We make phone accessories: we mould our own plastics and assemble by hand. Customers who film themselves alone want a phone holder that turns to keep their face in the picture.

Please design a face-tracking phone mount on a small table tripod.

1. It holds one phone, 60 to 75 mm wide, up to 160 mm long, 9 mm thick and 270 g, upright or sideways. It tilts 15° each way by hand.
2. It finds the person by itself, whatever app the phone runs, across a view of at least 100°.
3. It follows at 120°/s, at least 130° to either side. The phone's microphone should not pick up the drive, and turning the phone by hand must not damage it.
4. Either of the phone's cameras can be turned to face the person.
5. With the heaviest phone, it stands on a table that slopes 10°.
6. It also fits ordinary camera tripods (1/4-20 UNC, ISO 1222).
7. For a jacket pocket, it folds to within 155 x 75 x 65 mm. The tripod may come off.
8. It weighs no more than 320 g with its tripod.
9. It runs for 2 hours on its own battery and charges by USB-C. A status light shows from every side.
10. With the base held, the phone holder takes a 20 N knock from front or back. The body takes 50 N from a hand leaning on its top.
11. It is used indoors, at 5 to 35 °C.
12. A repair shop can change the battery with hand tools.
13. We plan 40,000 a year, at a middle price. Cost matters, but it must not feel cheap in the hand.
14. Our moulding tools take two side slides at most. Assembly benches have screwdrivers and simple fixtures only.

---

## What has to turn, and what only has to hold

Only one axis needs a motor: the vertical pan axis. Tilt, phone direction and folding are set by hand, so those joints must hold by friction or clicks.

A 160 mm phone held sideways has an inertia of 0.27 × 0.16² / 12 = 5.8 × 10⁻⁴ kg m². The turning parts add about 0.7 × 10⁻⁴. Reaching 120°/s in 0.2 s needs 10.5 rad/s², or 7 mN m.

The 20 N knock is the structural case. It acts high up, so each joint below sees a longer lever.

| Choice | Taken | Rejected | Why |
|---|---|---|---|
| Camera | in the turning head | fixed in the base | a fixed 120° lens sees 60° to a side; 130° is asked |
| Drive | direct | geared | 7 mN m needs no gear, and teeth add noise and can break when the phone is turned by hand |
| Wires to the head | through a hollow shaft | slip ring | travel is limited, so wires can twist |
| Arm's fold axis | front to back | side to side | a front knock would put 2.1 N m on the hinge's friction |
| Grip | two sprung jaws | one moving jaw | from 60 to 75 mm, one jaw shifts the phone's middle by 7.5 mm |

## Keeping the phone over the pan axis

Heights here are from the capsule's underside. The lens is at 64 mm and the dome ends at 91 mm. A 160 mm phone held upright needs its middle at least 80 mm above that. A 104 mm arm on a hinge at 90 mm puts the ball joint at 194 mm, so the phone ends 23 mm above the dome.

The arm rises behind the capsule and leans forward. The phone's middle then lies 7 mm in front of the pan axis. On a 10° slope this costs 0.27 × 9.81 × 7 × sin 10° = 3 mN m.

To fold, the tripod comes off, the clamp is tipped up 10° and the arm swings down. The clamp's top corner then lies about 2 mm below the capsule.

## Pan drive

A frameless outer-rotor motor with a 28 x 5 mm stator gives 36 mN m/A: 20 mN m at 0.56 A, and 33 mN m peak. Speeding up on the slope takes about 10 mN m before drag.

Two 7 x 14 x 5 mm bearings sit 9.5 mm apart, centre to centre. The knock acts 155 mm above them: 20 × 155 / 9.5 = 330 N on each. Bearings of this size carry roughly 500 N static.

A ring magnet over two Hall sensors gives the absolute angle. Control stops at 150°, and a post and lug stop the head at 160°.

## Three hand joints

**Swivel.** The dome turns 180° to bring the phone's other camera round. Two sprung balls click every half turn. Between clicks, friction is 40 N × 0.1 × (19 + 9) mm = 0.11 N m at glide ring and shim, three times the motor's peak, so phone and lens stay aligned. The knock lifts the dome against its wave washer, until the swivel plate's edge meets the ribs under the deck, 0.2 mm away.

**Fold.** Four disc springs load a pair of cams with 240 N, rising to 293 N out of the notch. The heaviest phone and the clamp need 0.31 N m with the arm level. Friction gives 293 × 0.12 × (6.3 + 4.7) mm = 0.39 N m at washer and cams. The click lets go at about 1 N m, to be tested. A knock from the front or back puts 20 × 104 = 2.1 N m on the 19 mm thrust washer. From the front it also pulls the arm off the washer with 20 N, which then stays flat up to (240 − 20) × 9.5 = 2.1 N m.

**Ball.** Phone and clamp pull with about 0.07 N m. The disc spring's 110 N on a 12 mm ball gives 2 × 0.15 × 110 × 6 = 0.2 N m. A coin adjusts it.

## Clamp

The lips are 42 mm apart when shut and 84 mm when open, with 10.5 mm between back pad and lips. Each jaw slides on two rods, set off-centre so that the two pairs pass each other. Two springs give a jaw about 9 N on a 60 mm phone. With rubber at 0.5, both jaws hold 9 N against the phone's 2.6 N.

## Standing up

Three legs touch the table about 75 mm from the axis. The nearest tipping edge is 47 mm out, thanks to the feet's width. With the heaviest phone, the centre of mass is about 157 mm up, which gives a tipping angle of about 15°.

A rubber foot is glued into the hollow under each leg's tip and stands 0.5 mm below it. A 10° slope asks for a friction of tan 10° = 0.18. Bare nylon, at roughly 0.2 on a smooth table, would leave next to nothing; rubber gives about 0.5.

## Power, wires and heat

The cell holds 3.7 × 1.05 = 3.9 Wh. It is 11 mm thick, because a 10 mm one with 0.95 Ah would miss the 2 hours by about 3 minutes: 3.5 Wh / 1.8 W = 1.95 h. Eight fine wires run through a 4.5 mm sleeve in the shaft. No wire enters the arm.

The 1 W processor sits in a closed head. An aluminium spreader takes its heat through soft pads to graphite foils on the shell's wall. Fifteen LEDs shine outward through a ring at the pan seam.

## Pieces at 40,000 a year

| Pieces | Material | Process | What it asks of the shape |
|---|---|---|---|
| Shells, dome, clamp, jaws | PC-ABS | injection moulding | draft; two slides in the lower shell, one or none elsewhere |
| Frames, arm, legs | PA6-GF30 | injection moulding | cored sections; the arm's adjuster bore is tapped |
| Motor base | aluminium A380 | die casting, milling | bearing bore and stator seat cut in one set-up |
| Tripod hub, cap | zinc | die casting, paint | slots open toward the parting |
| Hinge cams | stainless 420 | metal injection moulding | small ramps without cutting |
| Hinge pin, jaw rods | 23MnB4, stainless 304 | cold heading | stepped sections along one axis |
| Pan shaft, rotor hub, ball stud, adjuster | stainless 303, aluminium | turning | round about one axis; the stud's flats and the coin slot are milled |
| Swivel and stud plates, spreader | stainless 430, aluminium 1050 | stamping | constant thickness |
| Jaw liners, leg feet | EPDM | rubber moulding | open recess in the jaw and under the leg's tip |

Light ring (PC), lens bezel (ABS) and ball cup (acetal) are moulded too. Coil springs are wound from spring steel; films and tapes are die cut. Motor parts, bearings, cell, camera, connectors and disc springs are bought.

## Assembly and service

The base fills from above: frame, cell, main board, motor, light board, light ring. Then come head frame, camera and vision board. The head shell, already joined to the dome, drops over them and takes two screws through the lens opening. Bezel and window hide these. The arm and its hinge stack follow, and the tripod screws on last.

To change the cell, a repairer peels off window and bezel, unscrews head shell, vision board and head frame, peels out the light ring, unscrews light board and motor, and lifts the main board. Peelable adhesive makes this possible, but it is long work. That is the price of a shell without visible screws.

## Check against the brief

| Need | Verdict |
|---|---|
| 1 Phone, tilt | Met: lips open to 84 mm, 10.5 mm depth, at least 17° each way |
| 2 Finding, view | Finding the person rests on software, to be tested. View with the arm behind: met if the lens's 120° span the picture's width; if they span its diagonal, the width must be worked out against 100°. With the swivel reversed, the arm's foot stands about 47° above the lens's axis: to be tested |
| 3 Turning | Met: 150° controlled, torque in hand at 120°/s, and no gear to break when turned by hand. Noise to be tested |
| 4 Either camera | Met: 180° swivel |
| 5 Slope | Met: tips at about 15°, and the rubber feet hold with 0.5 against 0.18 |
| 6 Tripod thread | Met: brass 1/4-20 nut |
| 7 Folded | Met: 139 x 68 x 55 mm |
| 8 Mass | The pieces add up to about 292 g, which leaves 28 g for longer legs. To be weighed with them |
| 9 Running time | Not shown yet: 3.7 × 1.05 / 1.8 = 2.16 h, and only with the light dimmed. That leaves 8% for a cold or ageing cell, so the 1.8 W must be measured, and the draw cut or the cell enlarged if time runs short. USB-C and all-round light met |
| 10 Loads | The bearings hold by calculation, even 15 mm above the ball: 20 × 170 / 9.5 = 360 N of 500 N. The thrust washer has nothing to spare for a front knock at the ball's height, and falls short at the clamp's upper edge: to be tested, like the screws in plastic, the ribs and the legs. A knock at that edge rocks the arm on the washer's rim, and it should spring back: 20 × 119 = 2.4 N m, against (293 − 20) × 9.5 = 2.6 N m with the discs pressed as far as in each click. That is too close: stronger discs, or a wider washer and knuckle, are needed. The hand's 50 N has no sum yet: head shell ribs, head frame and legs must be worked out for it |
| 11 Temperature | To be tested; the vision board is estimated at 41 K above the room, or 76 °C at 35 °C, to be compared with the limits of its parts |
| 12 Battery change | Possible with hand tools; time to be tested |
| 13 Price | Not costed: pieces, moulds and assembly must be priced before release. Feel in the hand to be judged on samples |
| 14 Tools, benches | Two slides at most: met. Bench work to be tested; pan shaft, jaw rods and ridged cam are press fits, so the buyer must be asked for a hand press, or these fits must change |

Two more weak spots remain. A push of about 1 N at phone height tips the mount over. A tap on the screen may be enough, and the mount can fall on someone. Standing up to taps is therefore missed, and before release the legs must be longer. Their length has to be worked out from measured taps: mount and phone weigh 5.5 N, so each newton at the top of an upright phone, 225 + 80 = 305 mm up, asks for a tipping edge 305 / 5.5 = 55 mm out. Longer legs also add to the mass. The model still has the short ones. A heavy phone held sideways sinks about 2 mm, because the jaws are sprung separately; a pinion linking them, not in the model yet, would have to stop this.

design.py (build123d, millimetres) builds the pieces and their assembly, and ends with product, the parts list, where each made piece names the folder of its shop programs. Its other words: bodies: what moves as one, the first standing still; joins: how the copies of a body hold; joints: a tree, each at 0 in the pose drawn; after: joints that move first; holds_by: the pair that keeps a setting, or hand, or load; lifted: off the floor for this move; stops: copies that meet at the end of a range; followers: pushed along until they touch; springs: their two ends; cables: drawn only; order: each copy with the way it comes from, and how far; show: about six seconds of the product at work; comes_out: pulls right out; bends: pressed aside as the other moves; yearly: how many are made in a year; spec: the ratings, loads, sizes and flows of such a product; turn: leaves its place by turning; drives: what moves each axis; tools: tool points with their payload; tolerances: datums, sizes and fits that matter, by piece. Part 1 of 3:

FILE: design.py
"""Face-tracking phone mount: a capsule with a direct-drive pan axis, a folding arm, a ball-jointed clamp and a table tripod."""

import functools
import math

from build123d import *


# Capsule. Its pieces are drawn about the middle of its bottom face; the lens looks along -y.
BASE_Z = 31  # bottom face above the table
WALL = 1.8
DRAFT, SHUT_OFF = 1, 3  # degrees: on ribs and bosses, and where the halves of a mould slide shut
SEAM_R = 26.1
END_R = 25.8  # the spheres at both ends
LOW_CENTRE = 19.2
TOP_CENTRE = 65.2
RING_LOW, RING_TOP = 42.4, 43.4
HEAD_RIM = RING_TOP + 0.7  # a running gap that takes up the scatter of all that the head stands on
DOME_SEAM = 79.5
PORT_Z = 27  # button and USB-C port
BUTTON_D = 8.5
LIGHT_PIPE_D = 1.5
PORT_W, PORT_H = 9.5, 3.8  # round a USB-C receptacle
LENS_Z = 64
LENS_FRONT = 27.5
LENS_RIM_R = 13
LENS_BLEND_R = (19.5, 15.2, 18.5)  # where the boss runs out: at the sides, above, below
WINDOW_D, WINDOW_T = 24.2, 0.5
BEZEL_RIB_R = (7.15, 10)
BEZEL_RIBS = 60
BEZEL_DISH_R = 5.75
LENS_D = 4

# Dome and arm. The arm is drawn about the knuckle's face: z runs back along the fold axis, y up the arm.
HINGE_Y, HINGE_Z = 26, 90
HINGE_TILT = 3
KNUCKLE_R = 10.3
KNUCKLE_SLOPE = 36
KNUCKLE_BLEND = 4
ARM_LENGTH = 104
ARM_LEAN = 6
ARM_W, ARM_T = 21, 9
ARM_FRONT = 3  # the arm's front face behind the knuckle's
ARM_DRAFT = 1.2
BOSS_R = 10
BOSS_FLARE = [(0.2, 0), (0.9, 0.35), (1.6, 1.2), (2.3, 2.8), (3, 5), (4, 7), (5.5, 8), (7, 8.4)]  # depth, reach up the arm
ARM_FRONT_ROUND, ARM_BACK_ROUND = 3.8, 1
BARREL_R = 12.3
BARREL_FRONT, BARREL_BACK = -8.6, 8
BARREL_ROUND = 3
BALL_Z = -3.3
BALL_D = 12

# Clamp. It is drawn about the middle of its back: z runs forward, y up.
BALL_TO_CLAMP = 9
CLAMP_W, CLAMP_H, CLAMP_T, CLAMP_RIM = 40.2, 30.4, 10.8, 1.2
JAW_IN, JAW_OUT = 20.2, 27.5
JAW_FRONT = 23.6
JAW_ROUND = 3
JAW_RIM = 1.5
JAW_FACE = [(21.8, CLAMP_T), (22.3, 16), (22.1, 21.5), (21, 22.8), (21, JAW_FRONT)]  # x, z: hollow between root and lip
JAW_TRAVEL = 21
JAW_HOLE = 2
ROD_Y = (11.7, -6.3)
ROD_Z = 3.9

# Tripod. Hub and cap are drawn about the middle of their seam; a leg about its pin, with y along it.
HUB_R, HUB_H = 15, 8
CAP_R, CAP_RIM = 14.7, 2.3
CAP_T, CAP_FLAT_R = 3.3, 11.5
PIVOT_R = 11.6
LEG_SLOPE = 16.2
LEG_START, LEG_END = 3.5, 72.5
LEG_R, LEG_T = 15, 2
LEG_FLAT = 14.1  # the flat back, from the centre of the leg's curve
LEG_RISE = 1.75  # the flat back above the pin
LEG_HALF_ANGLE = 56.5
LEG_TIP_ROUND = 9
LEG_FOOT = (65, 69, 0.5)  # rubber under the tip: from, to, and how far it stands below the leg
LUG_W, LUG_R = 8, 2.3
TAIL_R, TAIL_TOP = 6.1, 1.1  # the lug runs on behind its pin and bears on the cap, so that the pin carries no load
TAIL_ROOM, TAIL_PLAY = 0.55, 0.15  # round its tip, where the gate leaves a stub, and behind the folded tail
LEG_ANGLES = (-90, 30, 150)
PIN_D, PIN_LENGTH = 2, 12
PIN_GROOVE, LEG_BORE = 2.06, 2.1  # between hub and cap, and in the leg
RING_CORD, RING_GAP = 1, 0.8  # an O-ring on each side of the lug brakes the leg
HUB_RING = (8, 2)  # O-ring, bore and cord: the tails of the spread legs squeeze it by a fifth, and stay so
SLOT_W, SLOT_IN = LUG_W + 2 * RING_GAP, 9
TRIPOD_THREAD, TRIPOD_PITCH = 6.35, 1.27  # 1/4-20 UNC, ISO 1222
TRIPOD_SCREW = 15.9  # 5/8 inch: it stands 4.6 proud, as ISO 1222 asks

# Screws: diameter, length, head diameter, head height
SMALL_SCREW = (1.7, 5, 3.2, 1.41)
SMALL_PILOT, SMALL_CLEAR = 1.35, 2
LONG_SCREW = (2, 8, 3.8, 1.66)
LONG_PILOT, LONG_CLEAR = 1.6, 2.3
ROTOR_SCREW, LIGHT_SCREW = (2, 6, 4, 1.6), (2, 4, 4, 1.6)
STUD_SCREW = (2.5, 5, 5, 2.1)

# Inside the lower shell
FLOOR_TOP = 2.3
COVER_D, COVER_T, COVER_SUNK = 32.6, 0.5, 0.1
FOOT_D = 20  # the frame's foot, seen from below
BOTTOM_COVER = (FOOT_D + 0.4, COVER_D, COVER_T)
SHELL_SCREWS = [polar(13.4, a) for a in (90, 205, 335)]
SHELL_SEAT, SHELL_BOSS = 2.2, 3.6
NUT_D, NUT_H, NUT_GROOVE = 9, 7, (3, 4)
TRAY_LOW, TRAY_TOP, TRAY_R = 7.2, 8.8, 20
TRAY_RIBS = (25, 155, 205, 335)  # from the foot to the ends of the walls
TRAY_WALL = (15.7, 17.1, 10, 21)  # inner and outer x, half length, top
POSTS = [(sx * 18.3, sy * 8) for sx in (1, -1) for sy in (1, -1)]
POST_LOW = 11.6
TAPE_T = 0.5
CELL = (30, 32, 11)  # size 113030
CELL_TAPE = (CELL[0] - 8, CELL[1] - 6, 2, TAPE_T)  # length, width, corner, thickness
MAIN_Z, BOARD_T = 24.4, 1
MAIN_R, MAIN_FRONT, MAIN_TAB = 22.8, -21.3, (5.5, 24.05)
HARNESS_HOLE = 5.5
CELL_NOTCH = (21.3, 7.4)  # its floor and width: the cell's leads come up round the board's edge
PORT_BODY = (8.94, 7.3, 3.2)  # USB Type-C receptacle
PORT_MOUTH = 25.45  # a seated plug's body just clears the shell
SWITCH_BODY, SWITCH_Y = (4.5, 2.6, 3.3), -19.3  # its plunger is on the button's axis
SWITCH_TIP, SWITCH_TRAVEL = SWITCH_Y - 2.05, 0.2
BUTTON_PAD = (4, 2.8, 0.5, 3)  # length, width, corner, thickness; about 9 N/mm on the plunger
BUTTON_PLAY, BUTTON_STOP = 0.1, 1  # before its pad meets the switch, and its back the board's edge
PORT_R = END_R + (SEAM_R - END_R) * (PORT_Z - LOW_CENTRE) / (RING_LOW - LOW_CENTRE)
BUTTON_FLANGE = PORT_R - WALL - 0.05
BUTTON_BACK = BUTTON_STOP - MAIN_FRONT
BUTTON_FLOOR = BUTTON_PLAY - SWITCH_TIP + BUTTON_PAD[3]
MOTOR_PLUG, CELL_PLUG, HARNESS_PLUG = (0, -8.2), (17.3, 0), (0, -13)  # two on top of the main board and one under it
FLAT_PLUG = (1.2, 2.35, 0.7)  # JST ACH: pitch, and how far out and how high the wires leave
CELL_LEADS_X = 7
LIGHT_PLUG_R, LIGHT_PLUG_ANGLE = 19.4, 125
STRIP_PITCH, STRIP_PIN, SOCKET_H, HEADER_H = 2.54, 0.64, 8.5, 2.5  # socket strip and pin header

# Pan drive
FLANGE_LOW, FLANGE_TOP, FLANGE_R = 33.5, 35.5, 24
LEAD_HOLE, LEAD_HOLE_D = (MOTOR_PLUG[0], MOTOR_PLUG[1] - 5.3), 5  # passes the plug of the stator
GROMMET_BORE, GROMMET_D, GROMMET_T = 3, 8, 1.5  # the panel and each lip are as thick
MOTOR_SEAT = 27.2  # under the screws' heads
BEARING = (7, 14, 5)  # 687
BALL_RACE_R, BALL_RACE_D = 5.25, 2  # its pitch radius and ball
BEARING_SEAT, JOURNAL_D = 14.02, 6.99  # the outer rings are bonded; the inner ones slide on g6, so that the wave washer preloads them
LIP_LOW, BEARING_LOW, SPACER_H = 30.5, 31.4, 4.5
SPACER_BORE, SPACER_D = 12, 13.9
BEARING_HIGH = BEARING_LOW + BEARING[2] + SPACER_H
TUBE_TOP = BEARING_HIGH + BEARING[2]
LIP_D, TUBE_D = 12.8, 16.5
STATOR_Z, STATOR_D, STATOR_H = 39, 28, 5
SLOTS, POLES = 12, 14
TOOTH_W, SHOE_R, STATOR_YOKE_R = 2.5, 13.1, 9.7
COIL_T, COIL_LENGTH = 1.2, 2.9  # round the tooth, and along it
POLE_ARC = 0.75  # the share of its pole that a magnet covers
AIR_GAP = 0.3
YOKE_LOW, YOKE_ID, YOKE_OD = 38.5, 32, 34.4
ROTOR_Z, ROTOR_T = 46.6, 3
ROTOR_PILOT_D, ROTOR_PILOT_H = 13, 2.8
ROTOR_SPIGOT, ROTOR_RECESS = 1.8, 14.6  # its height, and the radius of the room over the coils
ROTOR_SCREWS = [polar(10.5, a) for a in (90, 200, 340)]
SHAFT_LOW, SHAFT_BORE, SHAFT_HEAD_D = 27.4, 5, 9
HUB_BORE, ROTOR_SPIGOT_D = SHAFT_HEAD_D - 0.03, YOKE_ID - 0.05  # the shaft is pressed in, the rotor ring bonded on
SHAFT_FLANGE_D, SHAFT_FLANGE_T = 10.5, 0.8  # stops on the rotor hub
SHAFT_TOP = ROTOR_Z + ROTOR_T + ROTOR_PILOT_H + SHAFT_FLANGE_T
SLEEVE_BORE, SLEEVE_OVER = 4.5, 0.8  # passes the harness's upper plug on its side, 3 x 1.4 with the wires folded along it
PRELOAD_H, PRELOAD_SHIM = 0.65, 0.5  # the shim brings the clip below the motor base, where it slides on from the side
CLIP_GROOVE, CLIP_D, CLIP_MOUTH, CLIP_T = 6, 12, 5.3, 0.7  # DIN 6799
CLIP_Z = BEARING_LOW - PRELOAD_H - PRELOAD_SHIM - CLIP_T
MAGNET_D, MAGNET_H = 12, 2
PAN_STOP = 160  # each way; the controller keeps to 150
STOP_R, STOP_Z, STOP_LAP, STOP_DRAFT = (18, 19.9), 43.5, 1.8, 1.5
LIGHT_Z, LIGHT_T, LIGHT_R = MAIN_Z + BOARD_T + SOCKET_H + HEADER_H, 0.8, (17.7, 24)
LIGHT_SCREWS = [polar(20.2, a) for a in (60, 180, 300)]
LIGHT_NOTCH = (8.4, 20.4)  # round the stop post: width, and its floor from the axis
LEDS, LED_R = 15, 22.1
RING_SKIRT, RING_LIP = 39, 45.6
RING_IN, RING_LIP_R = 21.05, 22.6  # between them a face at 45 degrees turns the light of the LEDs outward
RING_MIRROR = RING_TOP - (RING_LIP_R - RING_IN)

# Inside the head
FRAME_Z = ROTOR_Z + ROTOR_T
FRAME_TOP, FRAME_R = FRAME_Z + 3, 24.1
UPRIGHT_Y, UPRIGHT_BACK = -13, -6.6
CAMERA_W, CAMERA_EAR, CAMERA_FRONT = 11, 1.2, -23.7  # the head shell passes the lens with 0.45 to spare
CAMERA_SCREWS = [(0, LENS_Z - 7.6), (0, LENS_Z + 7.6)]
HEAD_SCREWS = [(-8.5, LENS_Z), (8.5, LENS_Z)]  # behind the bezel
HANGER_T, HANGER_X, HANGER_LOW = 3, (6.1, 13), LENS_Z - 4.5  # it bears flat on the upright, well below its screw
TIE_END, TIE_TAPER = -24, 10  # the hanger's tie thins to a rib where it meets the wall
FLEX_WINDOW = (-4.3, 59.8)
REST_RIBS = (90, 210, 330)
VISION_Z, VISION_R, VISION_FRONT = 55.4, 21.8, -6
SPREADER_SCREWS = [(-13.4, 11.5), (13.4, 11.5)]
VISION_SCREWS = [(-16.6, -8.6), (16.6, -8.6)]
CHIP_AT, CHIP_W, CHIP_H = (0, 12), 8, 0.9
CAMERA_PLUG, HEAD_PLUG = (-8.6, -1.55), (10.2, -1.5)  # both are pressed in from above
HEAD_PLUG_PITCH, HEAD_PLUG_H = 0.8, 3.9  # JST SUR
SPREADER_T, SPREADER_RISE, SPREADER_BEND = 0.6, 2.4, 0.6
SPREADER_HALF, SPREADER_END, SPREADER_PLATE = 9, 16.6, 14.4
SPREADER_FRONT, SPREADER_FOOT_Y, SPREADER_SLIT = 5.5, (8.5, 14.5), 1.6
FIN_ANGLES, FIN_R, FIN_W, FIN_TOP = (70, 110), 22.2, 9, 68.5  # two fins carry the heat to the shell, each through a soft pad
WALL_PAD = 8
FOIL_STARTS, FOIL_SPAN, FOIL_LOW, FOIL_T = (-25, 95), 110, 53.5, 0.1  # graphite spreads it over the shell's wall, between the ribs
GASKET_T = 0.5
WINDOW_GASKET = (2 * BEZEL_RIB_R[1] + 0.1, WINDOW_D, GASKET_T)
BEZEL_FACE = LENS_FRONT - 0.1 - WINDOW_T - GASKET_T
BEZEL_SEAT, BEZEL_BORE = BEZEL_FACE - 1, 21.6
BEZEL_FLOOR = -CAMERA_FRONT - 0.35 - BEZEL_SEAT
BEZEL_HOLE = LENS_D + 0.7  # takes up the scatter between the camera on its frame and the bezel in its shell
BEZEL_BACK = BEZEL_FLOOR - 1  # clear of the lens barrel's shoulder

# Swivel
DECK_LOW = DOME_SEAM - WALL
SPIGOT_D, SPIGOT_HOLE = 14.75, 14.9
SWIVEL_SHIM, SWIVEL_WAVE, SWIVEL_PLATE, SWIVEL_D = 0.5, 0.9, 1.2, 27
LIFT_STOPS, LIFT_STOP_R, LIFT_GAP = 8, (12.1, 13.1), 0.2  # ribs under the deck catch the plate when a knock tips the dome
SPIGOT_END = DECK_LOW - SWIVEL_SHIM - SWIVEL_WAVE
SWIVEL_SCREWS = [polar(4.6, a) for a in (30, 150, 270)]
GLIDE_RING = (35.1, 41.4, 0.2)  # bore, outside, thickness
DETENT_X, DETENT_BALL, DETENT_DEPTH, DETENT_RAMP, DETENT_ROOF = 13, 2.5, 0.6, 45, 85
DETENT_Z = DOME_SEAM + DETENT_BALL / 2 - DETENT_DEPTH
DETENT_COIL_D, DETENT_WIRE = 2.4, 0.4
DETENT_SEAT = DETENT_Z + math.sqrt((DETENT_BALL / 2) ** 2 - (DETENT_COIL_D / 2 - DETENT_WIRE) ** 2)  # the ball lies in the bore of its spring
DETENT_SPRING = (DETENT_COIL_D, DETENT_WIRE, DETENT_ROOF - DETENT_SEAT)  # outside, wire, fitted length
KNUCKLE_WALL_Y, KNUCKLE_CORED = 18.6, 5
KNUCKLE_RIBS, KNUCKLE_RIB_T, KNUCKLE_RIB_LOW = (-4.8, 0, 4.8), 1.1, DOME_SEAM + 0.4  # they carry the arm's moment from the knuckle to the spigot

# Fold hinge, along the arm's z
HINGE_HEAD = (9, -4.6, -2)  # across flats, from, to
HINGE_D, HINGE_THREAD, HINGE_PITCH, HINGE_END = 6, 3, 0.5, 10.5
HINGE_KEY, KEY_H = (3.4, 4.8), 1.3  # the ridged cam is pressed on it and has no play
KEY_ROOM, KEY_RELIEF_R, KEY_RELIEF_IN = 0.05, 0.5, 0.3  # the cam's hole stands clear of the key, and its corners are relieved
KEY_RIB_R, KEY_RIB_PITCH, KEY_GRIP = 0.15, 2.8, 0.09  # six hard crush ribs in that hole cut into the softer key, by so much across it
THRUST_D, THRUST_T = 19, 0.2  # the arm stays flat on it up to 240 N x 9.5 mm
HINGE_FLOOR, HINGE_WELL = 2.2, 16
HINGE_DISC = (12.5, 6.2, 0.5, 0.65)  # DIN 2093 B 12.5: outside, bore, thickness, and its height at 240 N; 293 N out of the notch
HINGE_DISCS = 4  # in series
CAM_D, CAM_T, CAM_GAP = 13, 1.6, 0.1  # the faces stay apart, so that the ridge sits on both its flanks
RIDGED_D, RIDGED_T = 12.6, 1.8
CAM_LIFT, CAM_RAMP, NOTCH_W = 0.25, 20, 2.5
EAR_W, EAR_R, EAR_PLAY = 3, 7.85, 0.03  # the notched cam slides on two ears in the arm, and is the arm's second bearing
DISC_Z = HINGE_FLOOR + THRUST_T
CAM_Z = DISC_Z + HINGE_DISCS * HINGE_DISC[3]
RIDGED_Z = CAM_Z + CAM_T + CAM_GAP
ARM_COVER_T, ARM_RIM = 1.2, 1.2
COVER_DEPTH = ARM_T - ARM_COVER_T
ARM_PEGS = (18, 50, 82)
ARM_RIBS = (26, 34, 42, 58, 66, 74)

# Ball joint
BALL_TILT, STOWED_LEAN = 20, 10  # each way, and how far the clamp is tipped up before it is folded under the capsule
BALL_NECK, BALL_COLLAR, BALL_FLATS, BALL_KEYED = 4.6, 8, 6, 2.5
BALL_END, STUD_END = BALL_D / 2 - 0.3, BALL_TO_CLAMP + BALL_KEYED
STUD_CONE = (BALL_TO_CLAMP - 1.7, BALL_TO_CLAMP - 0.6)  # from the neck up to the collar
STUD_TAPPED, STUD_DRILLED = 5.2, 7.2
BALL_MOUTH = 45  # degrees from the stem
DISC = (12.5, 6.2, 0.35, 0.62)  # DIN 2093 C 12.5: outside, bore, thickness, and its height at 110 N
CUP_D, CUP_LOW, CUP_TOP = 14, BALL_Z + 2.2, BALL_Z + 6.4
ADJUSTER_D, ADJUSTER_HEAD = 21.4, BARREL_BACK - 1
ADJUSTER_THREAD, ADJUSTER_PITCH, ADJUSTER_LOW = 20, 0.75, BALL_Z + 4.9
ADJUSTER_TRAVEL = 0.5  # left for tightening and wear
ADJUSTER_RELIEF = ADJUSTER_HEAD - 1.8
BORE_LOW, THREAD_LOW, THREAD_TOP = BALL_Z + 2.1, ADJUSTER_LOW - ADJUSTER_TRAVEL - 1, ADJUSTER_HEAD - ADJUSTER_TRAVEL
TAP_DRILL = ADJUSTER_THREAD - ADJUSTER_PITCH
ADJUSTER_FLOOR = CUP_TOP + DISC[3]
COIN_SLOT = (22, 2.4, 2)  # cutter, width, depth; it takes coins up to 2.35 thick

# Inside the clamp
CLAMP_FLOOR, CLAMP_END = 1.7, 2.2
CHANNEL_W = 4.4
PLATE_LOW, PLATE_TOP, PAD_T = 8.4, 10, 1
PLATE_BOSS = 7.2
PLATE_SCREWS = [(-12, 0), (12, 0)]
STUD_PLATE = (14, 6.4, 1, 1.2)  # length, width, corner, thickness: moulded in, so that stud and screw clamp steel alone
STUD_SEAT, STUD_CLEAR = BALL_KEYED + STUD_PLATE[3], 2.7
STUD_COVER = 1.2  # plastic over and round the plate
ROD_D, ROD_STEP_D, ROD_HEAD_D = 2.5, 3.1, 3.9
ROD_TAIL_X, ROD_HEAD_X, ROD_TIP_X = -24.5, -17, 26.3  # the long head reaches into the other jaw, and guides the open jaw over 23.5
JAW_SPRING = (4.2, 0.45, CLAMP_W / 2 - CLAMP_END - ROD_HEAD_X)  # outside, wire, fitted length
ROD_STEP = JAW_SPRING[2] - JAW_TRAVEL
ROD_KNURL = 5
JAW_WALL_X = JAW_OUT - JAW_RIM
CHANNELS = sorted(s * y for y in ROD_Y for s in (1, -1))
ROD_ENDS = [(s, s * y) for s in (1, -1) for y in ROD_Y]  # the side that a rod leaves by, and its height
POCKET_X = CLAMP_W / 2 - CLAMP_END
PLATE_HALF = CLAMP_H / 2 - CLAMP_RIM
BACK_PAD = (CLAMP_W - 0.2, 2 * PLATE_HALF - 0.2, 0.5, PAD_T)  # length, width, corner, thickness


def sin(degrees):
    return math.sin(math.radians(degrees))


def cos(degrees):
    return math.cos(math.radians(degrees))


def tan(degrees):
    return math.tan(math.radians(degrees))


HINGE = Plane((0, HINGE_Y, HINGE_Z), x_dir=(-1, 0, 0), z_dir=(0, cos(HINGE_TILT), sin(HINGE_TILT)))
SLAB = Plane.XY.offset(ARM_FRONT).rotated((HINGE_TILT - ARM_LEAN, 0, 0))  # the arm's front face
ARM_PARTING = ARM_T - ARM_BACK_ROUND - 0.3
BARREL = Plane.XY.shift_origin((0, ARM_LENGTH, 0))
MOUTH_Z = BALL_Z - BALL_D / 2 * cos(BALL_MOUTH)
BALL_CENTRE = HINGE.from_local_coords((0, ARM_LENGTH, BALL_Z))
CLAMP = Plane(BALL_CENTRE - Vector(0, BALL_TO_CLAMP, 0), x_dir=(1, 0, 0), z_dir=(0, -1, 0))
BUTTON_AT = Plane((0, 0, PORT_Z), x_dir=(1, 0, 0), z_dir=(0, -1, 0))
LOOKING = Plane.XZ  # x across, y up, z toward the front
KNUCKLE = Plane(HINGE.origin, x_dir=HINGE.x_dir, z_dir=(0, 1, 0))
KNUCKLE_WAY = Vector(0, -cos(KNUCKLE_SLOPE), -sin(KNUCKLE_SLOPE))
HUB_SEAM = BASE_Z - HUB_H
LEG_CENTRE = LEG_RISE - LEG_FLAT
ON_FLOOR = (Align.CENTER, Align.CENTER, Align.MIN)


def outline(points, plane=Plane.XY):
    """A closed outline; a third number rounds that corner."""
    with BuildSketch() as sketch:
        Polygon(*[p[:2] for p in points], align=None)
        for x, y, radius in (p for p in points if len(p) == 3):
            fillet(sketch.vertices().sort_by_distance((x, y, 0))[0], radius)
    return plane * sketch.sketch


def turned(points, at=Plane.XY, mode=Mode.ADD):
    """Revolves a half section (radius, height) about the z axis of a plane."""
    return revolve(outline(points, Plane(at.origin, x_dir=at.x_dir, z_dir=-at.y_dir)), Axis(at.origin, at.z_dir), mode=mode)


def peg(at, d, root, tip, draft=DRAFT, on=Plane.XY, mode=Mode.ADD):
    """A round boss, or with Mode.SUBTRACT a cored hole: d across at its tip, and wider toward its root."""
    wide = d / 2 + abs(tip - root) * tan(draft)
    return turned([(0, root), (wide, root), (d / 2, tip), (0, tip)], Plane(on.from_local_coords((*at, 0)), x_dir=on.x_dir, z_dir=on.z_dir), mode)


def rib(x0, x1, y0, y1, root, tip, draft=0.6, on=Plane.XY, mode=Mode.ADD):
    """A rectangular rib or pocket with the given sizes at its tip, and wider toward its root."""
    more = abs(tip - root) * tan(draft)
    ends = [outline([(x0 - m, y0 - m), (x1 + m, y0 - m), (x1 + m, y1 + m), (x0 - m, y1 + m)], on.offset(z)) for m, z in ((more, root), (0, tip))]
    return loft(ends, ruled=True, mode=mode)


def ring(bore, outside, height):
    with BuildPart() as piece:
        Cylinder(outside / 2, height, align=ON_FLOOR)
        Cylinder(bore / 2, height, align=ON_FLOOR, mode=Mode.SUBTRACT)
    return piece.part


def wave_washer(bore, outside, thickness, height):
    wave = (height - thickness) / 2
    rims = [Edge.make_spline([(*polar(d / 2, a), wave + wave * cos(3 * a)) for a in range(0, 360, 10)], periodic=True) for d in (bore, outside)]
    with BuildPart() as washer:
        extrude(Face.make_surface_from_curves(*rims), amount=thickness, dir=(0, 0, 1))
    return washer.part


def pad(length, width, corner, thickness):
    with BuildPart() as piece:
        with BuildSketch():
            RectangleRounded(length, width, corner)
        extrude(amount=thickness)
    return piece.part


def capsule_section(inset, centre, rim, end):
    """Half section of one half of the capsule, inset from its skin: from the rim at the pan seam round the sphere to a flat end."""
    radius, way = END_R - inset, math.copysign(1, end - centre)
    reach = math.degrees(math.asin(abs(end - centre) / radius))
    lean = math.degrees(math.atan((SEAM_R - END_R) / abs(rim - centre)))
    on_sphere = [(radius * cos(a), centre + way * radius * sin(a)) for a in (lean, (lean + reach) / 2, reach)]
    with BuildSketch(Plane.XZ) as section:
        with BuildLine():
            Polyline(on_sphere[2], (0, end), (0, rim), (SEAM_R - inset, rim), on_sphere[0])
            ThreePointArc(*on_sphere)
        make_face()
    return section.sketch


def head_radius(z):
    if z > TOP_CENTRE:
        return math.sqrt(END_R**2 - (z - TOP_CENTRE) ** 2)
    return END_R + (SEAM_R - END_R) * (TOP_CENTRE - z) / (TOP_CENTRE - HEAD_RIM)


@functools.cache
def lens_boss():
    """The boss round the lens: a flat rim whose flank sweeps out into the head's skin."""
    side, above, below = LENS_BLEND_R

    def loop(t):
        points = []
        for a in range(0, 360, 10):
            far = side + sin(a) ** 2 * ((above + below) / 2 - side + sin(a) * (above - below) / 2)
            skin = lambda r: math.sqrt(head_radius(LENS_Z + r * sin(a)) ** 2 - (r * cos(a)) ** 2)
            r = LENS_RIM_R + (far - LENS_RIM_R) * (0.3 * t + 0.7 * t * t)
            proud = (LENS_FRONT - skin(LENS_RIM_R)) * (1 - t) ** 2 - 0.25 * t**3
            points.append((r * cos(a), -skin(r) - proud, LENS_Z + r * sin(a)))
        return points

    rings = [loop(k / 6) for k in range(7)]
    wires = [Wire([Edge.make_spline(points, periodic=True, parameters=list(range(37)))]) for points in rings]
    root = Wire([Edge.make_spline([(0.7 * x, -10, LENS_Z + 0.7 * (z - LENS_Z)) for x, _, z in rings[-1]], periodic=True, parameters=list(range(37)))])
    faces = [Face(wires[0]), *Shell.make_loft(wires).faces(), *Shell.make_loft([wires[-1], root], ruled=True).faces(), Face(root)]
    return Solid(Shell(faces)).fix()


@functools.cache
def head_skin():
    with BuildPart() as skin:
        revolve(capsule_section(0, TOP_CENTRE, HEAD_RIM, DOME_SEAM), Axis.Z)
        add(lens_boss())
    return skin.part


@functools.cache
def dome_skin():
    with BuildPart() as skin:
        with Locations(Location((0, 0, TOP_CENTRE), (0, 0, -90))):
            Sphere(END_R)
        with BuildSketch(HINGE), Locations(Rot(0, 0, -90)):
            Circle(KNUCKLE_R)
        extrude(amount=32, dir=KNUCKLE_WAY)
        fillet([e for e in skin.edges() if e.geom_type == GeomType.BSPLINE], KNUCKLE_BLEND)
        Cylinder(2 * END_R, 2 * DOME_SEAM, mode=Mode.SUBTRACT)
    return skin.part


def arm_section(inset, depth):
    """The arm's outline at a depth behind its front face, inset from its widest."""
    with BuildSketch(SLAB.moved(Pos(0, 0, depth))) as section, Locations((0, ARM_LENGTH / 2)):
        SlotCenterToCenter(ARM_LENGTH, ARM_W - 2 * inset, rotation=90)
    return section.sketch


@functools.cache
def arm_boss():
    """The round boss that meets the knuckle, flared up into the arm's front face."""

    def egg(z, reach):
        half = BOSS_R + z * tan(DRAFT)
        points = [(half * cos(a), half * sin(a) + reach * max(sin(a), 0) ** 3, z) for a in range(-90, 270, 15)]
        return Wire([Edge.make_spline(points, periodic=True, parameters=list(range(25)))])

    return Solid.make_loft([egg(*row) for row in BOSS_FLARE])


@functools.cache
def arm_skin():
    widest = SLAB.from_local_coords((0, ARM_LENGTH, ARM_PARTING)).Z
    with BuildPart() as skin:
        loft([arm_section(abs(ARM_PARTING - depth) * tan(ARM_DRAFT), depth) for depth in (0, ARM_PARTING, ARM_T)], ruled=True)
        fillet(skin.faces().filter_by(SLAB).sort_by(Axis.Z)[0].edges(), ARM_FRONT_ROUND)
        fillet(skin.faces().filter_by(SLAB).sort_by(Axis.Z)[-1].edges(), ARM_BACK_ROUND)
        turned([(0, BARREL_FRONT), (BARREL_R - 0.25, BARREL_FRONT, BARREL_ROUND), (BARREL_R, widest), (BARREL_R - 0.07, BARREL_BACK, 0.5), (0, BARREL_BACK)], BARREL)
        add(arm_boss())
    return skin.part


@functools.cache
def jaw_skin():
    """One jaw with its liner, as it lies on the +x side of the shut clamp."""
    with BuildPart() as skin:
        rib(-CLAMP_H / 2 + 0.1, CLAMP_H / 2 - 0.1, 0.1, JAW_FRONT - 0.1, JAW_IN, JAW_OUT, 0.8, Plane.YZ)
        outer = skin.faces().sort_by(Axis.X)[-1]
        fillet(outer.edges().filter_by(Axis.Z), JAW_ROUND)
        for height, radius in ((0, 1.4), (JAW_FRONT, 0.5)):
            fillet([e for e in skin.edges() if e.center().X > JAW_IN + 1 and all(abs(v.Z - height) < 0.2 for v in e.vertices())], radius)
        extrude(outline([(0, CLAMP_T), *JAW_FACE, (JAW_FACE[-1][0], JAW_FRONT + 1), (0, JAW_FRONT + 1)], Plane.XZ), CLAMP_H, both=True, mode=Mode.SUBTRACT)
    return skin.part


def leg_section(inset, y):
    """What lies under the leg's back, inset from it, between the leg's two edges."""
    with BuildSketch(Plane.XZ.offset(-y)) as section:
        with Locations((0, LEG_CENTRE)):
            Circle(LEG_R - inset)
        Polygon((0, LEG_CENTRE), *[(s * LEG_R * 2 * sin(LEG_HALF_ANGLE), LEG_CENTRE + LEG_R * 2 * cos(LEG_HALF_ANGLE)) for s in (1, -1)], align=None, mode=Mode.INTERSECT)
        with Locations((0, LEG_RISE - inset)):
            Rectangle(4 * LEG_R, 2 * LEG_R, align=(Align.CENTER, Align.MAX), mode=Mode.INTERSECT)
    return section.sketch


@functools.cache
def leg_blade():
    low = LEG_CENTRE + (LEG_R - LEG_T) * cos(LEG_HALF_ANGLE) - 0.02
    with BuildPart() as blade:
        extrude(leg_section(0, LEG_START), LEG_END - LEG_START, dir=(0, 1, 0))
        extrude(leg_section(LEG_T, LEG_START), LEG_END - LEG_START, dir=(0, 1, 0), mode=Mode.SUBTRACT)
        extrude(outline([(0, LEG_R), (0, low), (LEG_END, low, LEG_TIP_ROUND), (LEG_END - 0.3, LEG_R)], Plane.YZ), LEG_R, both=True, mode=Mode.INTERSECT)
    return blade.part


def leg_place(angle):
    return Pos(0, 0, HUB_SEAM) * Rot(0, 0, angle - 90) * Pos(0, PIVOT_R, 0) * Rot(-LEG_SLOPE, 0, 0)


# Tripod


def lug_section():
    """The leg's lug seen along its pin. Spread, its straight top bears on the hub and its tail on the cap."""
    with BuildSketch(Plane.YZ) as section:
        Circle(TAIL_R)
        Polygon((0, -LUG_R), (0, TAIL_TOP), (-TAIL_R, TAIL_TOP), (-TAIL_R, -LUG_R), align=None, mode=Mode.INTERSECT)
        fillet(section.vertices().group_by(Axis.Y)[0].sort_by(Axis.X)[0], 1)  # rides onto the O-ring
        Circle(LUG_R)
        Polygon((0, -LUG_R), (LEG_START + 1, -LUG_R), (LEG_START + 11, LEG_RISE - LEG_T - 0.1), (LEG_START + 11, LEG_RISE - 1), (LEG_START + 0.6, LEG_RISE - 1), (LEG_START + 0.6, LEG_RISE), (LEG_START, LUG_R), (0, LUG_R), align=None)
    return section.sketch


@functools.cache
def make_leg():
    with BuildPart() as leg:
        add(leg_blade())
        extrude(lug_section(), LUG_W / 2, both=True)
        rib(-1.4, 1.4, LEG_START + 0.5, LEG_START + 12, -LUG_R - 1, LEG_RISE - LEG_T, 1, mode=Mode.SUBTRACT)  # cored between two gussets
        Cylinder(LEG_BORE / 2, LUG_W, rotation=(0, 90, 0), mode=Mode.SUBTRACT)
        floor = Plane.XY.moved(leg_place(90).inverse())
        split(bisect_by=floor.offset(LEG_FOOT[2]), keep=Keep.TOP)  # the tips end flat, just above the table
    return leg.part


@functools.cache
def make_leg_foot():
    """Drawn in the leg's place, as it fills the hollow under the tip."""
    start, end, _ = LEG_FOOT
    with BuildPart() as foot:
        extrude(leg_section(LEG_T, start), end - start, dir=(0, 1, 0))
        floor = Plane.XY.moved(leg_place(90).inverse())
        split(bisect_by=floor, keep=Keep.TOP)  # the feet stand flat
    return foot.part


def leg_planes():
    return [Plane((*polar(PIVOT_R, a), 0), x_dir=(*polar(1, a - 90), 0), z_dir=(0, 0, 1)) for a in LEG_ANGLES]


def pin_grooves():
    return [Solid.make_cylinder(PIN_GROOVE / 2, PIN_LENGTH + 0.2, Plane(at.origin, z_dir=at.x_dir).offset(-PIN_LENGTH / 2 - 0.1)) for at in leg_planes()]


def across_leg(at):
    return Plane(at.origin, x_dir=at.y_dir, z_dir=at.x_dir)


def leg_slots():
    """Their sloping roofs stop the spread legs; the tails of the folded ones swing up behind."""
    roof, swing, wall = LUG_R / cos(LEG_SLOPE), TAIL_R + TAIL_ROOM, TAIL_TOP + TAIL_PLAY
    half = SLOT_W / 2 - swing * tan(DRAFT)
    with BuildSketch() as side:
        Circle(swing)
        Polygon((-swing, 0), (wall + 0.15, 0), (wall, swing), (-swing, swing), align=None, mode=Mode.INTERSECT)
        Polygon((-swing, -1), (5.2, -1), (5, roof - 5 * tan(LEG_SLOPE)), (0, roof), (-swing, 0), align=None)
    with BuildPart() as slot:
        extrude(Plane.YZ * side.sketch, SLOT_W, both=True)
        rib(-half, half, -2 * swing, 2 * swing, -1, swing, DRAFT, mode=Mode.INTERSECT)
    return [slot.part.moved(at.location) for at in leg_planes()]


def cap_slots():
    return [rib(-SLOT_W / 2, SLOT_W / 2, SLOT_IN - PIVOT_R, 6, -CAP_T, 0, 2, at, Mode.PRIVATE) for at in leg_planes()]


def tail_seats():
    """The sloping floors in the cap on which the tails of the spread legs bear."""
    floor, far = -LUG_R / cos(LEG_SLOPE), -TAIL_R - TAIL_ROOM
    side = [(far - 0.05, 0), (far, floor - far * tan(LEG_SLOPE)), (0, floor), (0, 0)]
    return [extrude(outline(side, across_leg(at)), SLOT_W / 2, both=True, mode=Mode.PRIVATE) for at in leg_planes()]


@functools.cache
def make_tripod_hub(tapped=True):
    bore, cord = HUB_RING[0] / 2, HUB_RING[1]
    with BuildPart() as hub:
        peg((0, 0), 2 * HUB_R - 0.2, 0, HUB_H)
        fillet(hub.edges().sort_by(Axis.Z)[-1], 0.5)
        for angle in LEG_ANGLES:  # cored between the legs
            peg(polar(10.3, angle + 60), 5.6, 0, HUB_H - 1.8, 2, mode=Mode.SUBTRACT)
        turned([(bore - 0.05, 0), (bore, cord + 0.1), (bore + cord + 0.1, cord + 0.1), (bore + cord + 0.2, 0)], mode=Mode.SUBTRACT)  # groove for the O-ring
        add([*leg_slots(), *pin_grooves()], mode=Mode.SUBTRACT)
        if tapped:
            Cylinder(TRIPOD_THREAD / 2, 3 * HUB_H, mode=Mode.SUBTRACT)
        else:
            peg((0, 0), TRIPOD_THREAD - 2.1, 0, HUB_H, 2, mode=Mode.SUBTRACT)
    return hub.part


@functools.cache
def make_tripod_cap():
    with BuildPart() as cap:
        turned([(3.4, 0), (CAP_R, 0), (CAP_R - 0.3, -CAP_RIM, 0.6), (CAP_FLAT_R, -CAP_T), (3.3, -CAP_T)])
        add([*cap_slots(), *tail_seats(), *pin_grooves()], mode=Mode.SUBTRACT)
    return cap.part


@functools.cache
def make_tripod_screw():
    length = TRIPOD_SCREW
    with BuildPart() as screw:
        turned([(0, 2), (5.5, 2, 0.8), (5.5, 0), (TRIPOD_THREAD / 2, 0), (TRIPOD_THREAD / 2, 0.7 - length), (TRIPOD_THREAD / 2 - 0.7, -length), (0, -length)])
        with BuildSketch(Plane.XY.offset(2)):
            RegularPolygon(1.6, 6, major_radius=False)
        extrude(amount=-2.2, mode=Mode.SUBTRACT)
    return screw.part


@functools.cache
def make_leg_pin():
    with BuildPart() as pin:
        Cylinder(PIN_D / 2, PIN_LENGTH, align=ON_FLOOR)
        chamfer(pin.edges().filter_by(GeomType.CIRCLE), 0.2)
    return pin.part


@functools.cache
def make_o_ring(bore, cord):
    with BuildPart() as o_ring:
        Torus((bore + cord) / 2, cord / 2)
    return o_ring.part


# Base


@functools.cache
def lower_room():
    with BuildPart() as room:
        revolve(capsule_section(WALL, LOW_CENTRE, RING_LOW, FLOOR_TOP), Axis.Z)
        rib(-MAIN_TAB[0] - 0.2, MAIN_TAB[0] + 0.2, 20, MAIN_TAB[1] + 0.25, RING_LOW, MAIN_Z - 1.5, 0.55)  # room for the board's tab
        for at in SHELL_SCREWS:
            peg(at, 5.8, FLOOR_TOP - 1, SHELL_BOSS, mode=Mode.SUBTRACT)
    return room.part


@functools.cache
def make_lower_shell():
    with BuildPart() as shell:
        revolve(capsule_section(0, LOW_CENTRE, RING_LOW, 0), Axis.Z)
        add(lower_room(), mode=Mode.SUBTRACT)
        peg((0, 0), COVER_D + 0.3, 0, COVER_SUNK + COVER_T, mode=Mode.SUBTRACT)
        peg((0, 0), FOOT_D + 0.15, 0, SHELL_BOSS + 1, 0.5, mode=Mode.SUBTRACT)
        for at in SHELL_SCREWS:
            peg(at, 3.7, 0, SHELL_SEAT, mode=Mode.SUBTRACT)
            peg(at, SMALL_CLEAR, 0, SHELL_BOSS + 0.1, 0.5, mode=Mode.SUBTRACT)
        with BuildSketch(Plane.XZ.offset(20)), Locations((0, PORT_Z)):
            Circle(BUTTON_D / 2 + 0.15)
        extrude(amount=8, mode=Mode.SUBTRACT)
        with BuildSketch(Plane.XZ.offset(-20)), Locations((0, PORT_Z)):
            SlotOverall(PORT_W, PORT_H)
        extrude(amount=-8, mode=Mode.SUBTRACT)
    return shell.part


@functools.cache
def make_bottom_cover():
    return ring(*BOTTOM_COVER)


@functools.cache
def make_tripod_nut():
    bore, outside, (low, high) = TRIPOD_THREAD / 2, NUT_D / 2, NUT_GROOVE
    with BuildPart() as nut:
        turned([(bore, 0), (outside - 0.3, 0), (outside, 0.3), (outside, low), (outside - 0.5, low), (outside - 0.5, high), (outside, high), (outside, NUT_H), (bore, NUT_H)])
    return nut.part


@functools.cache
def make_base_frame():
    inner, outer, half, top = TRAY_WALL
    with BuildPart() as frame:
        peg((0, 0), FOOT_D - 0.1, TRAY_LOW, 0, 0.6)
        with BuildSketch(Plane.XY.offset(TRAY_LOW)):
            Circle(TRAY_R)
            Rectangle(2 * outer, 2 * TRAY_R, mode=Mode.INTERSECT)
        extrude(amount=TRAY_TOP - TRAY_LOW)
        for angle in TRAY_RIBS:
            rib(9, 17.5, -1.2, 1.2, TRAY_LOW, SHELL_BOSS + 0.1, on=Plane.XY.rotated((0, 0, angle)))
        for at in SHELL_SCREWS:
            peg(at, 4, TRAY_LOW, SHELL_BOSS)
            peg(at, SMALL_PILOT, SHELL_BOSS, TRAY_TOP - 0.9, 0.5, mode=Mode.SUBTRACT)
        with BuildPart(mode=Mode.SUBTRACT):  # cored round the nut, between four ribs
            turned([(6.3, TRAY_TOP), (6.45, WALL), (8.2, WALL), (8.35, TRAY_TOP)])
            rib(-0.5, 0.5, -9, 9, WALL, TRAY_TOP, mode=Mode.SUBTRACT)
            rib(-9, 9, -0.5, 0.5, WALL, TRAY_TOP, mode=Mode.SUBTRACT)
        for side in (1, -1):
            rib(*sorted((side * inner, side * (outer - (top - TRAY_TOP) * tan(0.6)))), -half, half, TRAY_TOP, top, 0.6)
        for x, y in POSTS:
            peg((x, y), 4.2, POST_LOW, MAIN_Z, 0.6)
            peg((x, y), LONG_PILOT, MAIN_Z, MAIN_Z - 6.2, 0.5, mode=Mode.SUBTRACT)
            peg((x, y), 1.8, POST_LOW, MAIN_Z - 7.6, mode=Mode.SUBTRACT)
        add(make_tripod_nut(), mode=Mode.SUBTRACT)
        Cylinder(TRIPOD_THREAD / 2 + 0.1, NUT_H, align=ON_FLOOR, mode=Mode.SUBTRACT)
        Cylinder(NUT_D / 2, 0.3, align=ON_FLOOR, mode=Mode.SUBTRACT)
    return frame.part


@functools.cache
def make_cell_tape():
    return pad(*CELL_TAPE)


@functools.cache
def make_cell():
    width, length, thick = CELL
    with BuildPart() as cell:
        with Locations((0, -1.5, 0)):
            Box(width, length - 3, thick, align=ON_FLOOR)
        fillet(cell.edges().filter_by(Axis.Y), 3)
        with Locations((0, length / 2 - 1.5, thick / 2)):  # protection board under tape
            Box(width - 4, 3, thick - 3)
    return cell.part


@functools.cache
def make_button():
    """Drawn about the pan axis, with z toward the finger, so that its face and flange follow the shell."""
    with BuildPart() as button:
        peg((0, 0), BUTTON_D, BUTTON_FLANGE - 2, PORT_R, 0.8)
        Cylinder(PORT_R, 20, rotation=(90, 0, 0), mode=Mode.INTERSECT)
        with BuildPart():  # flange
            Cylinder(BUTTON_D / 2 + 1, PORT_R, align=ON_FLOOR)
            Cylinder(BUTTON_FLANGE, 20, rotation=(90, 0, 0), mode=Mode.INTERSECT)
        Cylinder(10, BUTTON_BACK, align=ON_FLOOR, mode=Mode.SUBTRACT)
        with BuildSketch(Plane.XY.offset(BUTTON_FLOOR)):  # grips the pad
            RectangleRounded(BUTTON_PAD[0] - 0.1, BUTTON_PAD[1] - 0.1, BUTTON_PAD[2])
        extrude(amount=-BUTTON_PAD[3], mode=Mode.SUBTRACT)
        for side in (1, -1):  # lugs under the board keep the button from turning
            rib(*sorted((side * 2.05, side * 3.15)), -3.9, MAIN_Z - PORT_Z - 0.2, BUTTON_FLANGE - 1.4, -MAIN_FRONT - 1, 1)
        Cylinder(LIGHT_PIPE_D / 2 + 0.025, PORT_R + 1, align=ON_FLOOR, mode=Mode.SUBTRACT)
    return button.part


@functools.cache
def make_button_pad():
    return pad(*BUTTON_PAD)


@functools.cache
def make_light_pipe():
    with BuildPart() as pipe:
        Cylinder(LIGHT_PIPE_D / 2, 1.4, align=ON_FLOOR)
    return pipe.part


def main_board_outline():
    with BuildSketch() as shape:
        Circle(MAIN_R)
        Rectangle(2 * MAIN_TAB[0], MAIN_TAB[1], align=(Align.CENTER, Align.MIN))
        with Locations((0, MAIN_FRONT)):
            Rectangle(2 * MAIN_R, 5, align=(Align.CENTER, Align.MAX), mode=Mode.SUBTRACT)
        fillet([v for v in shape.vertices() if 0 < v.Y < MAIN_TAB[1] - 0.1 and abs(v.X) < MAIN_TAB[0] + 0.1], 0.8)
        with Locations((CELL_NOTCH[0], CELL_PLUG[1])):
            RectangleRounded(5, CELL_NOTCH[1], 0.8, align=(Align.MIN, Align.CENTER), mode=Mode.SUBTRACT)
        Circle(HARNESS_HOLE / 2, mode=Mode.SUBTRACT)
    return shape.sketch


def board(shape, thickness, holes, d=2.2):
    with BuildPart() as bare:
        extrude(shape, thickness)
        with Locations(*holes):
            Hole(d / 2)
    return bare.part


@functools.cache
def make_main_board():
    return board(main_board_outline(), BOARD_T, POSTS)


@functools.cache
def make_usb_socket():
    width, length, height = PORT_BODY
    with BuildPart() as socket:
        with BuildSketch(Plane.XZ), Locations((0, height / 2)):
            RectangleRounded(width, height, 1.55)
        extrude(amount=length)
        with BuildSketch(Plane.XZ), Locations((0, height / 2)):
            SlotOverall(8.34, 2.56)  # USB Type-C mouth
            Rectangle(6.7, 0.7, mode=Mode.SUBTRACT)
        extrude(amount=6.2, mode=Mode.SUBTRACT)
    return socket.part


@functools.cache
def make_power_switch():
    with BuildPart() as switch:
        Box(*SWITCH_BODY, align=ON_FLOOR)
        with Locations((0, SWITCH_TIP - SWITCH_Y + SWITCH_TRAVEL, SWITCH_BODY[2] / 2)):
            Box(2.1, 1.8, 1.3, align=(Align.CENTER, Align.MIN, Align.CENTER), mode=Mode.SUBTRACT)
    return switch.part


@functools.cache
def make_switch_plunger():
    with BuildPart() as plunger:
        with Locations((0, SWITCH_TIP - SWITCH_Y, SWITCH_BODY[2] / 2)):
            Box(2, 1.8, 1.24, align=(Align.CENTER, Align.MIN, Align.CENTER))
    return plunger.part


@functools.cache
def make_light_socket():
    with BuildPart() as socket:
        Box(STRIP_PITCH, 3 * STRIP_PITCH, SOCKET_H, align=ON_FLOOR)
        with Locations((0, 0, SOCKET_H)), GridLocations(0, STRIP_PITCH, 1, 3):
            Box(1, 1, 13, mode=Mode.SUBTRACT)
    return socket.part


@functools.cache
def make_light_header():
    with BuildPart() as header:
        Box(STRIP_PITCH, 3 * STRIP_PITCH, HEADER_H, align=ON_FLOOR)
        with GridLocations(0, STRIP_PITCH, 1, 3):
            Box(STRIP_PIN, STRIP_PIN, 6, align=(Align.CENTER, Align.CENTER, Align.MAX))
    return header.part

# Pan drive


def stop_block(angle, root, tip):
    """Post and lug of the pan stop: together they take up what the axis cannot turn through."""
    half = (180 - PAN_STOP) / 2
    ends = []
    for z in (root, tip):
        more = (abs(z - tip) - abs(STOP_Z - tip)) * tan(STOP_DRAFT)
        corners = [(r, s * (r * tan(half) + more / cos(half))) for r, s in ((STOP_R[0] - more, -1), (STOP_R[1] + more, -1), (STOP_R[1] + more, 1), (STOP_R[0] - more, 1))]
        ends.append(outline(corners, Plane.XY.offset(z).rotated((0, 0, angle))))
    return loft(ends, ruled=True)


def plug_notch(mode=Mode.PRIVATE):
    half = 1.5 * STRIP_PITCH + 0.6
    return rib(LIGHT_PLUG_R - 2.2, FLANGE_R + 2, -half, half, FLANGE_TOP, FLANGE_LOW, 4, Plane.XY.rotated((0, 0, LIGHT_PLUG_ANGLE)), mode)


@functools.cache
def make_motor_base(machined=True):
    main_top = MAIN_Z + BOARD_T
    with BuildPart() as base:
        tube = [(TUBE_D / 2, STATOR_Z), (TUBE_D / 2, TUBE_TOP)] if machined else [(TUBE_D / 2 + 0.55, STATOR_Z + 0.3), (TUBE_D / 2 + 0.3, TUBE_TOP)]
        turned([(0, LIP_LOW), (8.45, LIP_LOW), (8.6, FLANGE_LOW, 0.8), (FLANGE_R - 0.1, FLANGE_LOW), (FLANGE_R, FLANGE_TOP), (9.35, FLANGE_TOP, 0.8), (9.25, tube[0][1]), *tube, (0, TUBE_TOP)])
        for at in POSTS:
            peg(at, 6.4, FLANGE_LOW, main_top, 2)
            peg(at, 4.2, FLANGE_TOP, MOTOR_SEAT, 3, mode=Mode.SUBTRACT)
            peg(at, 2.5, MOTOR_SEAT, main_top, 3, mode=Mode.SUBTRACT)
        for at in LIGHT_SCREWS:
            peg(at, 4.4, FLANGE_TOP, LIGHT_Z, 3)
            peg(at, 4.4, FLANGE_LOW, FLANGE_LOW - 1, 3)
        stop_block(90, FLANGE_TOP, STOP_Z + STOP_LAP)
        peg(LEAD_HOLE, LEAD_HOLE_D, FLANGE_TOP, FLANGE_LOW, 4, mode=Mode.SUBTRACT)
        peg(LEAD_HOLE, GROMMET_D + 0.2, FLANGE_TOP + 1, FLANGE_LOW + GROMMET_T, 4, mode=Mode.SUBTRACT)
        plug_notch(Mode.SUBTRACT)
        if machined:
            bore = BEARING_SEAT / 2
            turned([(0, 0), (LIP_D / 2, 0), (LIP_D / 2, BEARING_LOW), (bore, BEARING_LOW), (bore, TUBE_TOP - 0.3), (bore + 0.3, TUBE_TOP), (0, TUBE_TOP)], mode=Mode.SUBTRACT)
            with Locations(*[(*at, FLANGE_TOP) for at in LIGHT_SCREWS]):
                Cylinder(LIGHT_SCREW[0] / 2, 10, mode=Mode.SUBTRACT)
        else:
            peg((0, 0), LIP_D - 0.8, TUBE_TOP, LIP_LOW, 2.5, mode=Mode.SUBTRACT)
    return base.part


@functools.cache
def make_grommet():
    bore, neck, lip, t = GROMMET_BORE / 2, LEAD_HOLE_D / 2, GROMMET_D / 2, GROMMET_T
    with BuildPart() as grommet:
        turned([(bore, -t, 0.3), (lip, -t, 0.6), (lip, 0, 0.6), (neck, 0), (neck, t), (lip, t, 0.6), (lip, 2 * t, 0.6), (bore, 2 * t, 0.3)])
    return grommet.part


@functools.cache
def make_bearing_inner():
    bore, land, width = BEARING[0] / 2, BALL_RACE_R - 0.65, BEARING[2]
    with BuildPart() as inner:
        turned([(bore, 0), (land, 0), (land, width), (bore, width)])
        with Locations((0, 0, width / 2)):  # raceway
            Torus(BALL_RACE_R, BALL_RACE_D / 2 + 0.01, mode=Mode.SUBTRACT)
    return inner.part


@functools.cache
def make_bearing_outer():
    shield, land, outside, width = BALL_RACE_R - 0.6, BALL_RACE_R + 0.75, BEARING[1] / 2, BEARING[2]
    with BuildPart() as outer:
        turned([(shield, 0.3), (land, 0.3), (land, 0), (outside, 0, 0.15), (outside, width, 0.15), (land, width), (land, width - 0.3), (shield, width - 0.3)])
        with Locations((0, 0, width / 2)):
            Torus(BALL_RACE_R, BALL_RACE_D / 2)
    return outer.part


@functools.cache
def make_bearing_spacer():
    return ring(SPACER_BORE, SPACER_D, SPACER_H)


@functools.cache
def make_stator():
    with BuildPart() as stator:
        with BuildSketch():
            Circle(STATOR_D / 2)
            Circle(SHOE_R, mode=Mode.SUBTRACT)
            with PolarLocations(STATOR_D / 2, SLOTS, 180 / SLOTS):
                Rectangle(4, 1.4, mode=Mode.SUBTRACT)
            with PolarLocations((SHOE_R + STATOR_YOKE_R) / 2, SLOTS):
                Rectangle(SHOE_R - STATOR_YOKE_R + 0.6, TOOTH_W)
            Circle(STATOR_YOKE_R)
            Circle(TUBE_D / 2 + 0.02, mode=Mode.SUBTRACT)
        extrude(amount=STATOR_H)
    return stator.part


@functools.cache
def make_stator_coil():
    with BuildPart() as coil:
        with BuildSketch(Plane.YZ.offset(STATOR_YOKE_R + 0.2)), Locations((0, STATOR_H / 2)):
            RectangleRounded(TOOTH_W + 2 * COIL_T, STATOR_H + 2 * COIL_T, 1.5)
            Rectangle(TOOTH_W, STATOR_H, mode=Mode.SUBTRACT)
        extrude(amount=COIL_LENGTH)
    return coil.part


@functools.cache
def make_rotor_yoke():
    return ring(YOKE_ID, YOKE_OD, ROTOR_Z - YOKE_LOW)


@functools.cache
def make_rotor_magnet():
    inner, span = STATOR_D / 2 + AIR_GAP, POLE_ARC * 360 / POLES
    with BuildPart() as magnet:
        revolve(outline([(inner, 0), (YOKE_ID / 2, 0), (YOKE_ID / 2, STATOR_H + 0.6), (inner, STATOR_H + 0.6)], Plane.XZ), Axis.Z, span)
    return magnet.part


@functools.cache
def make_rotor_hub():
    bore, pilot, spigot, top = HUB_BORE / 2, ROTOR_PILOT_D / 2, ROTOR_SPIGOT_D / 2, ROTOR_T + ROTOR_PILOT_H
    with BuildPart() as hub:
        turned([(bore + 0.3, 0), (ROTOR_RECESS, 0), (ROTOR_RECESS, -ROTOR_SPIGOT), (spigot - 0.3, -ROTOR_SPIGOT), (spigot, 0.3 - ROTOR_SPIGOT), (spigot, 0), (YOKE_OD / 2, 0),
                (YOKE_OD / 2, ROTOR_T), (pilot, ROTOR_T), (pilot, top - 0.3), (pilot - 0.3, top), (bore + 0.3, top), (bore, top - 0.3), (bore, 0.3)])
        with Locations(*ROTOR_SCREWS):
            Cylinder(ROTOR_SCREW[0] / 2, 3 * ROTOR_T, mode=Mode.SUBTRACT)
    return hub.part


def shaft_profile():
    """Radius and height from the shaft's lower end, along its outside."""
    journal, head, groove = JOURNAL_D / 2, SHAFT_HEAD_D / 2, CLIP_Z - SHAFT_LOW
    shoulder, top, flange = TUBE_TOP - SHAFT_LOW, SHAFT_TOP - SHAFT_LOW, SHAFT_FLANGE_D / 2
    return [(journal - 0.3, 0), (journal, 0.3), (journal, groove), (CLIP_GROOVE / 2, groove), (CLIP_GROOVE / 2, groove + CLIP_T + 0.05), (journal, groove + CLIP_T + 0.05),
            (journal, shoulder), (head - 0.2, shoulder), (head, shoulder + 0.5), (head, top - SHAFT_FLANGE_T), (flange, top - SHAFT_FLANGE_T), (flange, top - 0.3), (flange - 0.3, top)]


@functools.cache
def make_pan_shaft():
    bore, top = SHAFT_BORE / 2, SHAFT_TOP - SHAFT_LOW
    with BuildPart() as shaft:
        turned([(bore, 0.3), (bore + 0.3, 0), *shaft_profile(), (bore + 0.3, top), (bore, top - 0.3)])
    return shaft.part


@functools.cache
def make_harness_sleeve():
    return ring(SLEEVE_BORE, SHAFT_BORE - 0.05, SHAFT_TOP - SHAFT_LOW + 2 * SLEEVE_OVER)


@functools.cache
def make_preload_washer():
    return wave_washer(7.15, 9.2, 0.09, PRELOAD_H)


@functools.cache
def make_preload_shim():
    return ring(BEARING[0] + 0.1, 10, PRELOAD_SHIM)


@functools.cache
def make_shaft_clip():
    with BuildPart() as clip:
        with BuildSketch():
            Circle(CLIP_D / 2)
            Circle(CLIP_GROOVE / 2, mode=Mode.SUBTRACT)
            Rectangle(CLIP_D, CLIP_MOUTH, align=(Align.MIN, Align.CENTER), mode=Mode.SUBTRACT)
        extrude(amount=CLIP_T)
    return clip.part


@functools.cache
def make_encoder_magnet():
    return ring(BEARING[0] + 0.05, MAGNET_D, MAGNET_H)


def light_board_outline():
    with BuildSketch() as shape:
        Circle(LIGHT_R[1])
        Circle(LIGHT_R[0], mode=Mode.SUBTRACT)
        RectangleRounded(*LIGHT_NOTCH, 0.8, align=(Align.CENTER, Align.MIN), mode=Mode.SUBTRACT)
    return shape.sketch


@functools.cache
def make_light_board():
    return board(light_board_outline(), LIGHT_T, LIGHT_SCREWS)


@functools.cache
def make_light_ring():
    seat = SEAM_R - WALL - 0.05
    with BuildPart() as light:
        turned([(RING_IN + 0.05, RING_SKIRT), (seat - 0.06, RING_SKIRT, 0.3), (seat, RING_LOW), (SEAM_R - 0.08, RING_LOW), (SEAM_R - 0.1, RING_TOP),
                (seat - 0.45, RING_TOP), (seat - 0.5, RING_LIP, 0.3), (RING_LIP_R + 0.05, RING_LIP), (RING_LIP_R, RING_TOP), (RING_IN, RING_MIRROR)])
    return light.part


# Head


def flex_window(mode=Mode.PRIVATE):
    x, z = FLEX_WINDOW
    return rib(x - 1.7, x + 1.7, z - 3.6, z + 3.6, -UPRIGHT_Y, -UPRIGHT_Y - 2.2, 3, LOOKING, mode)
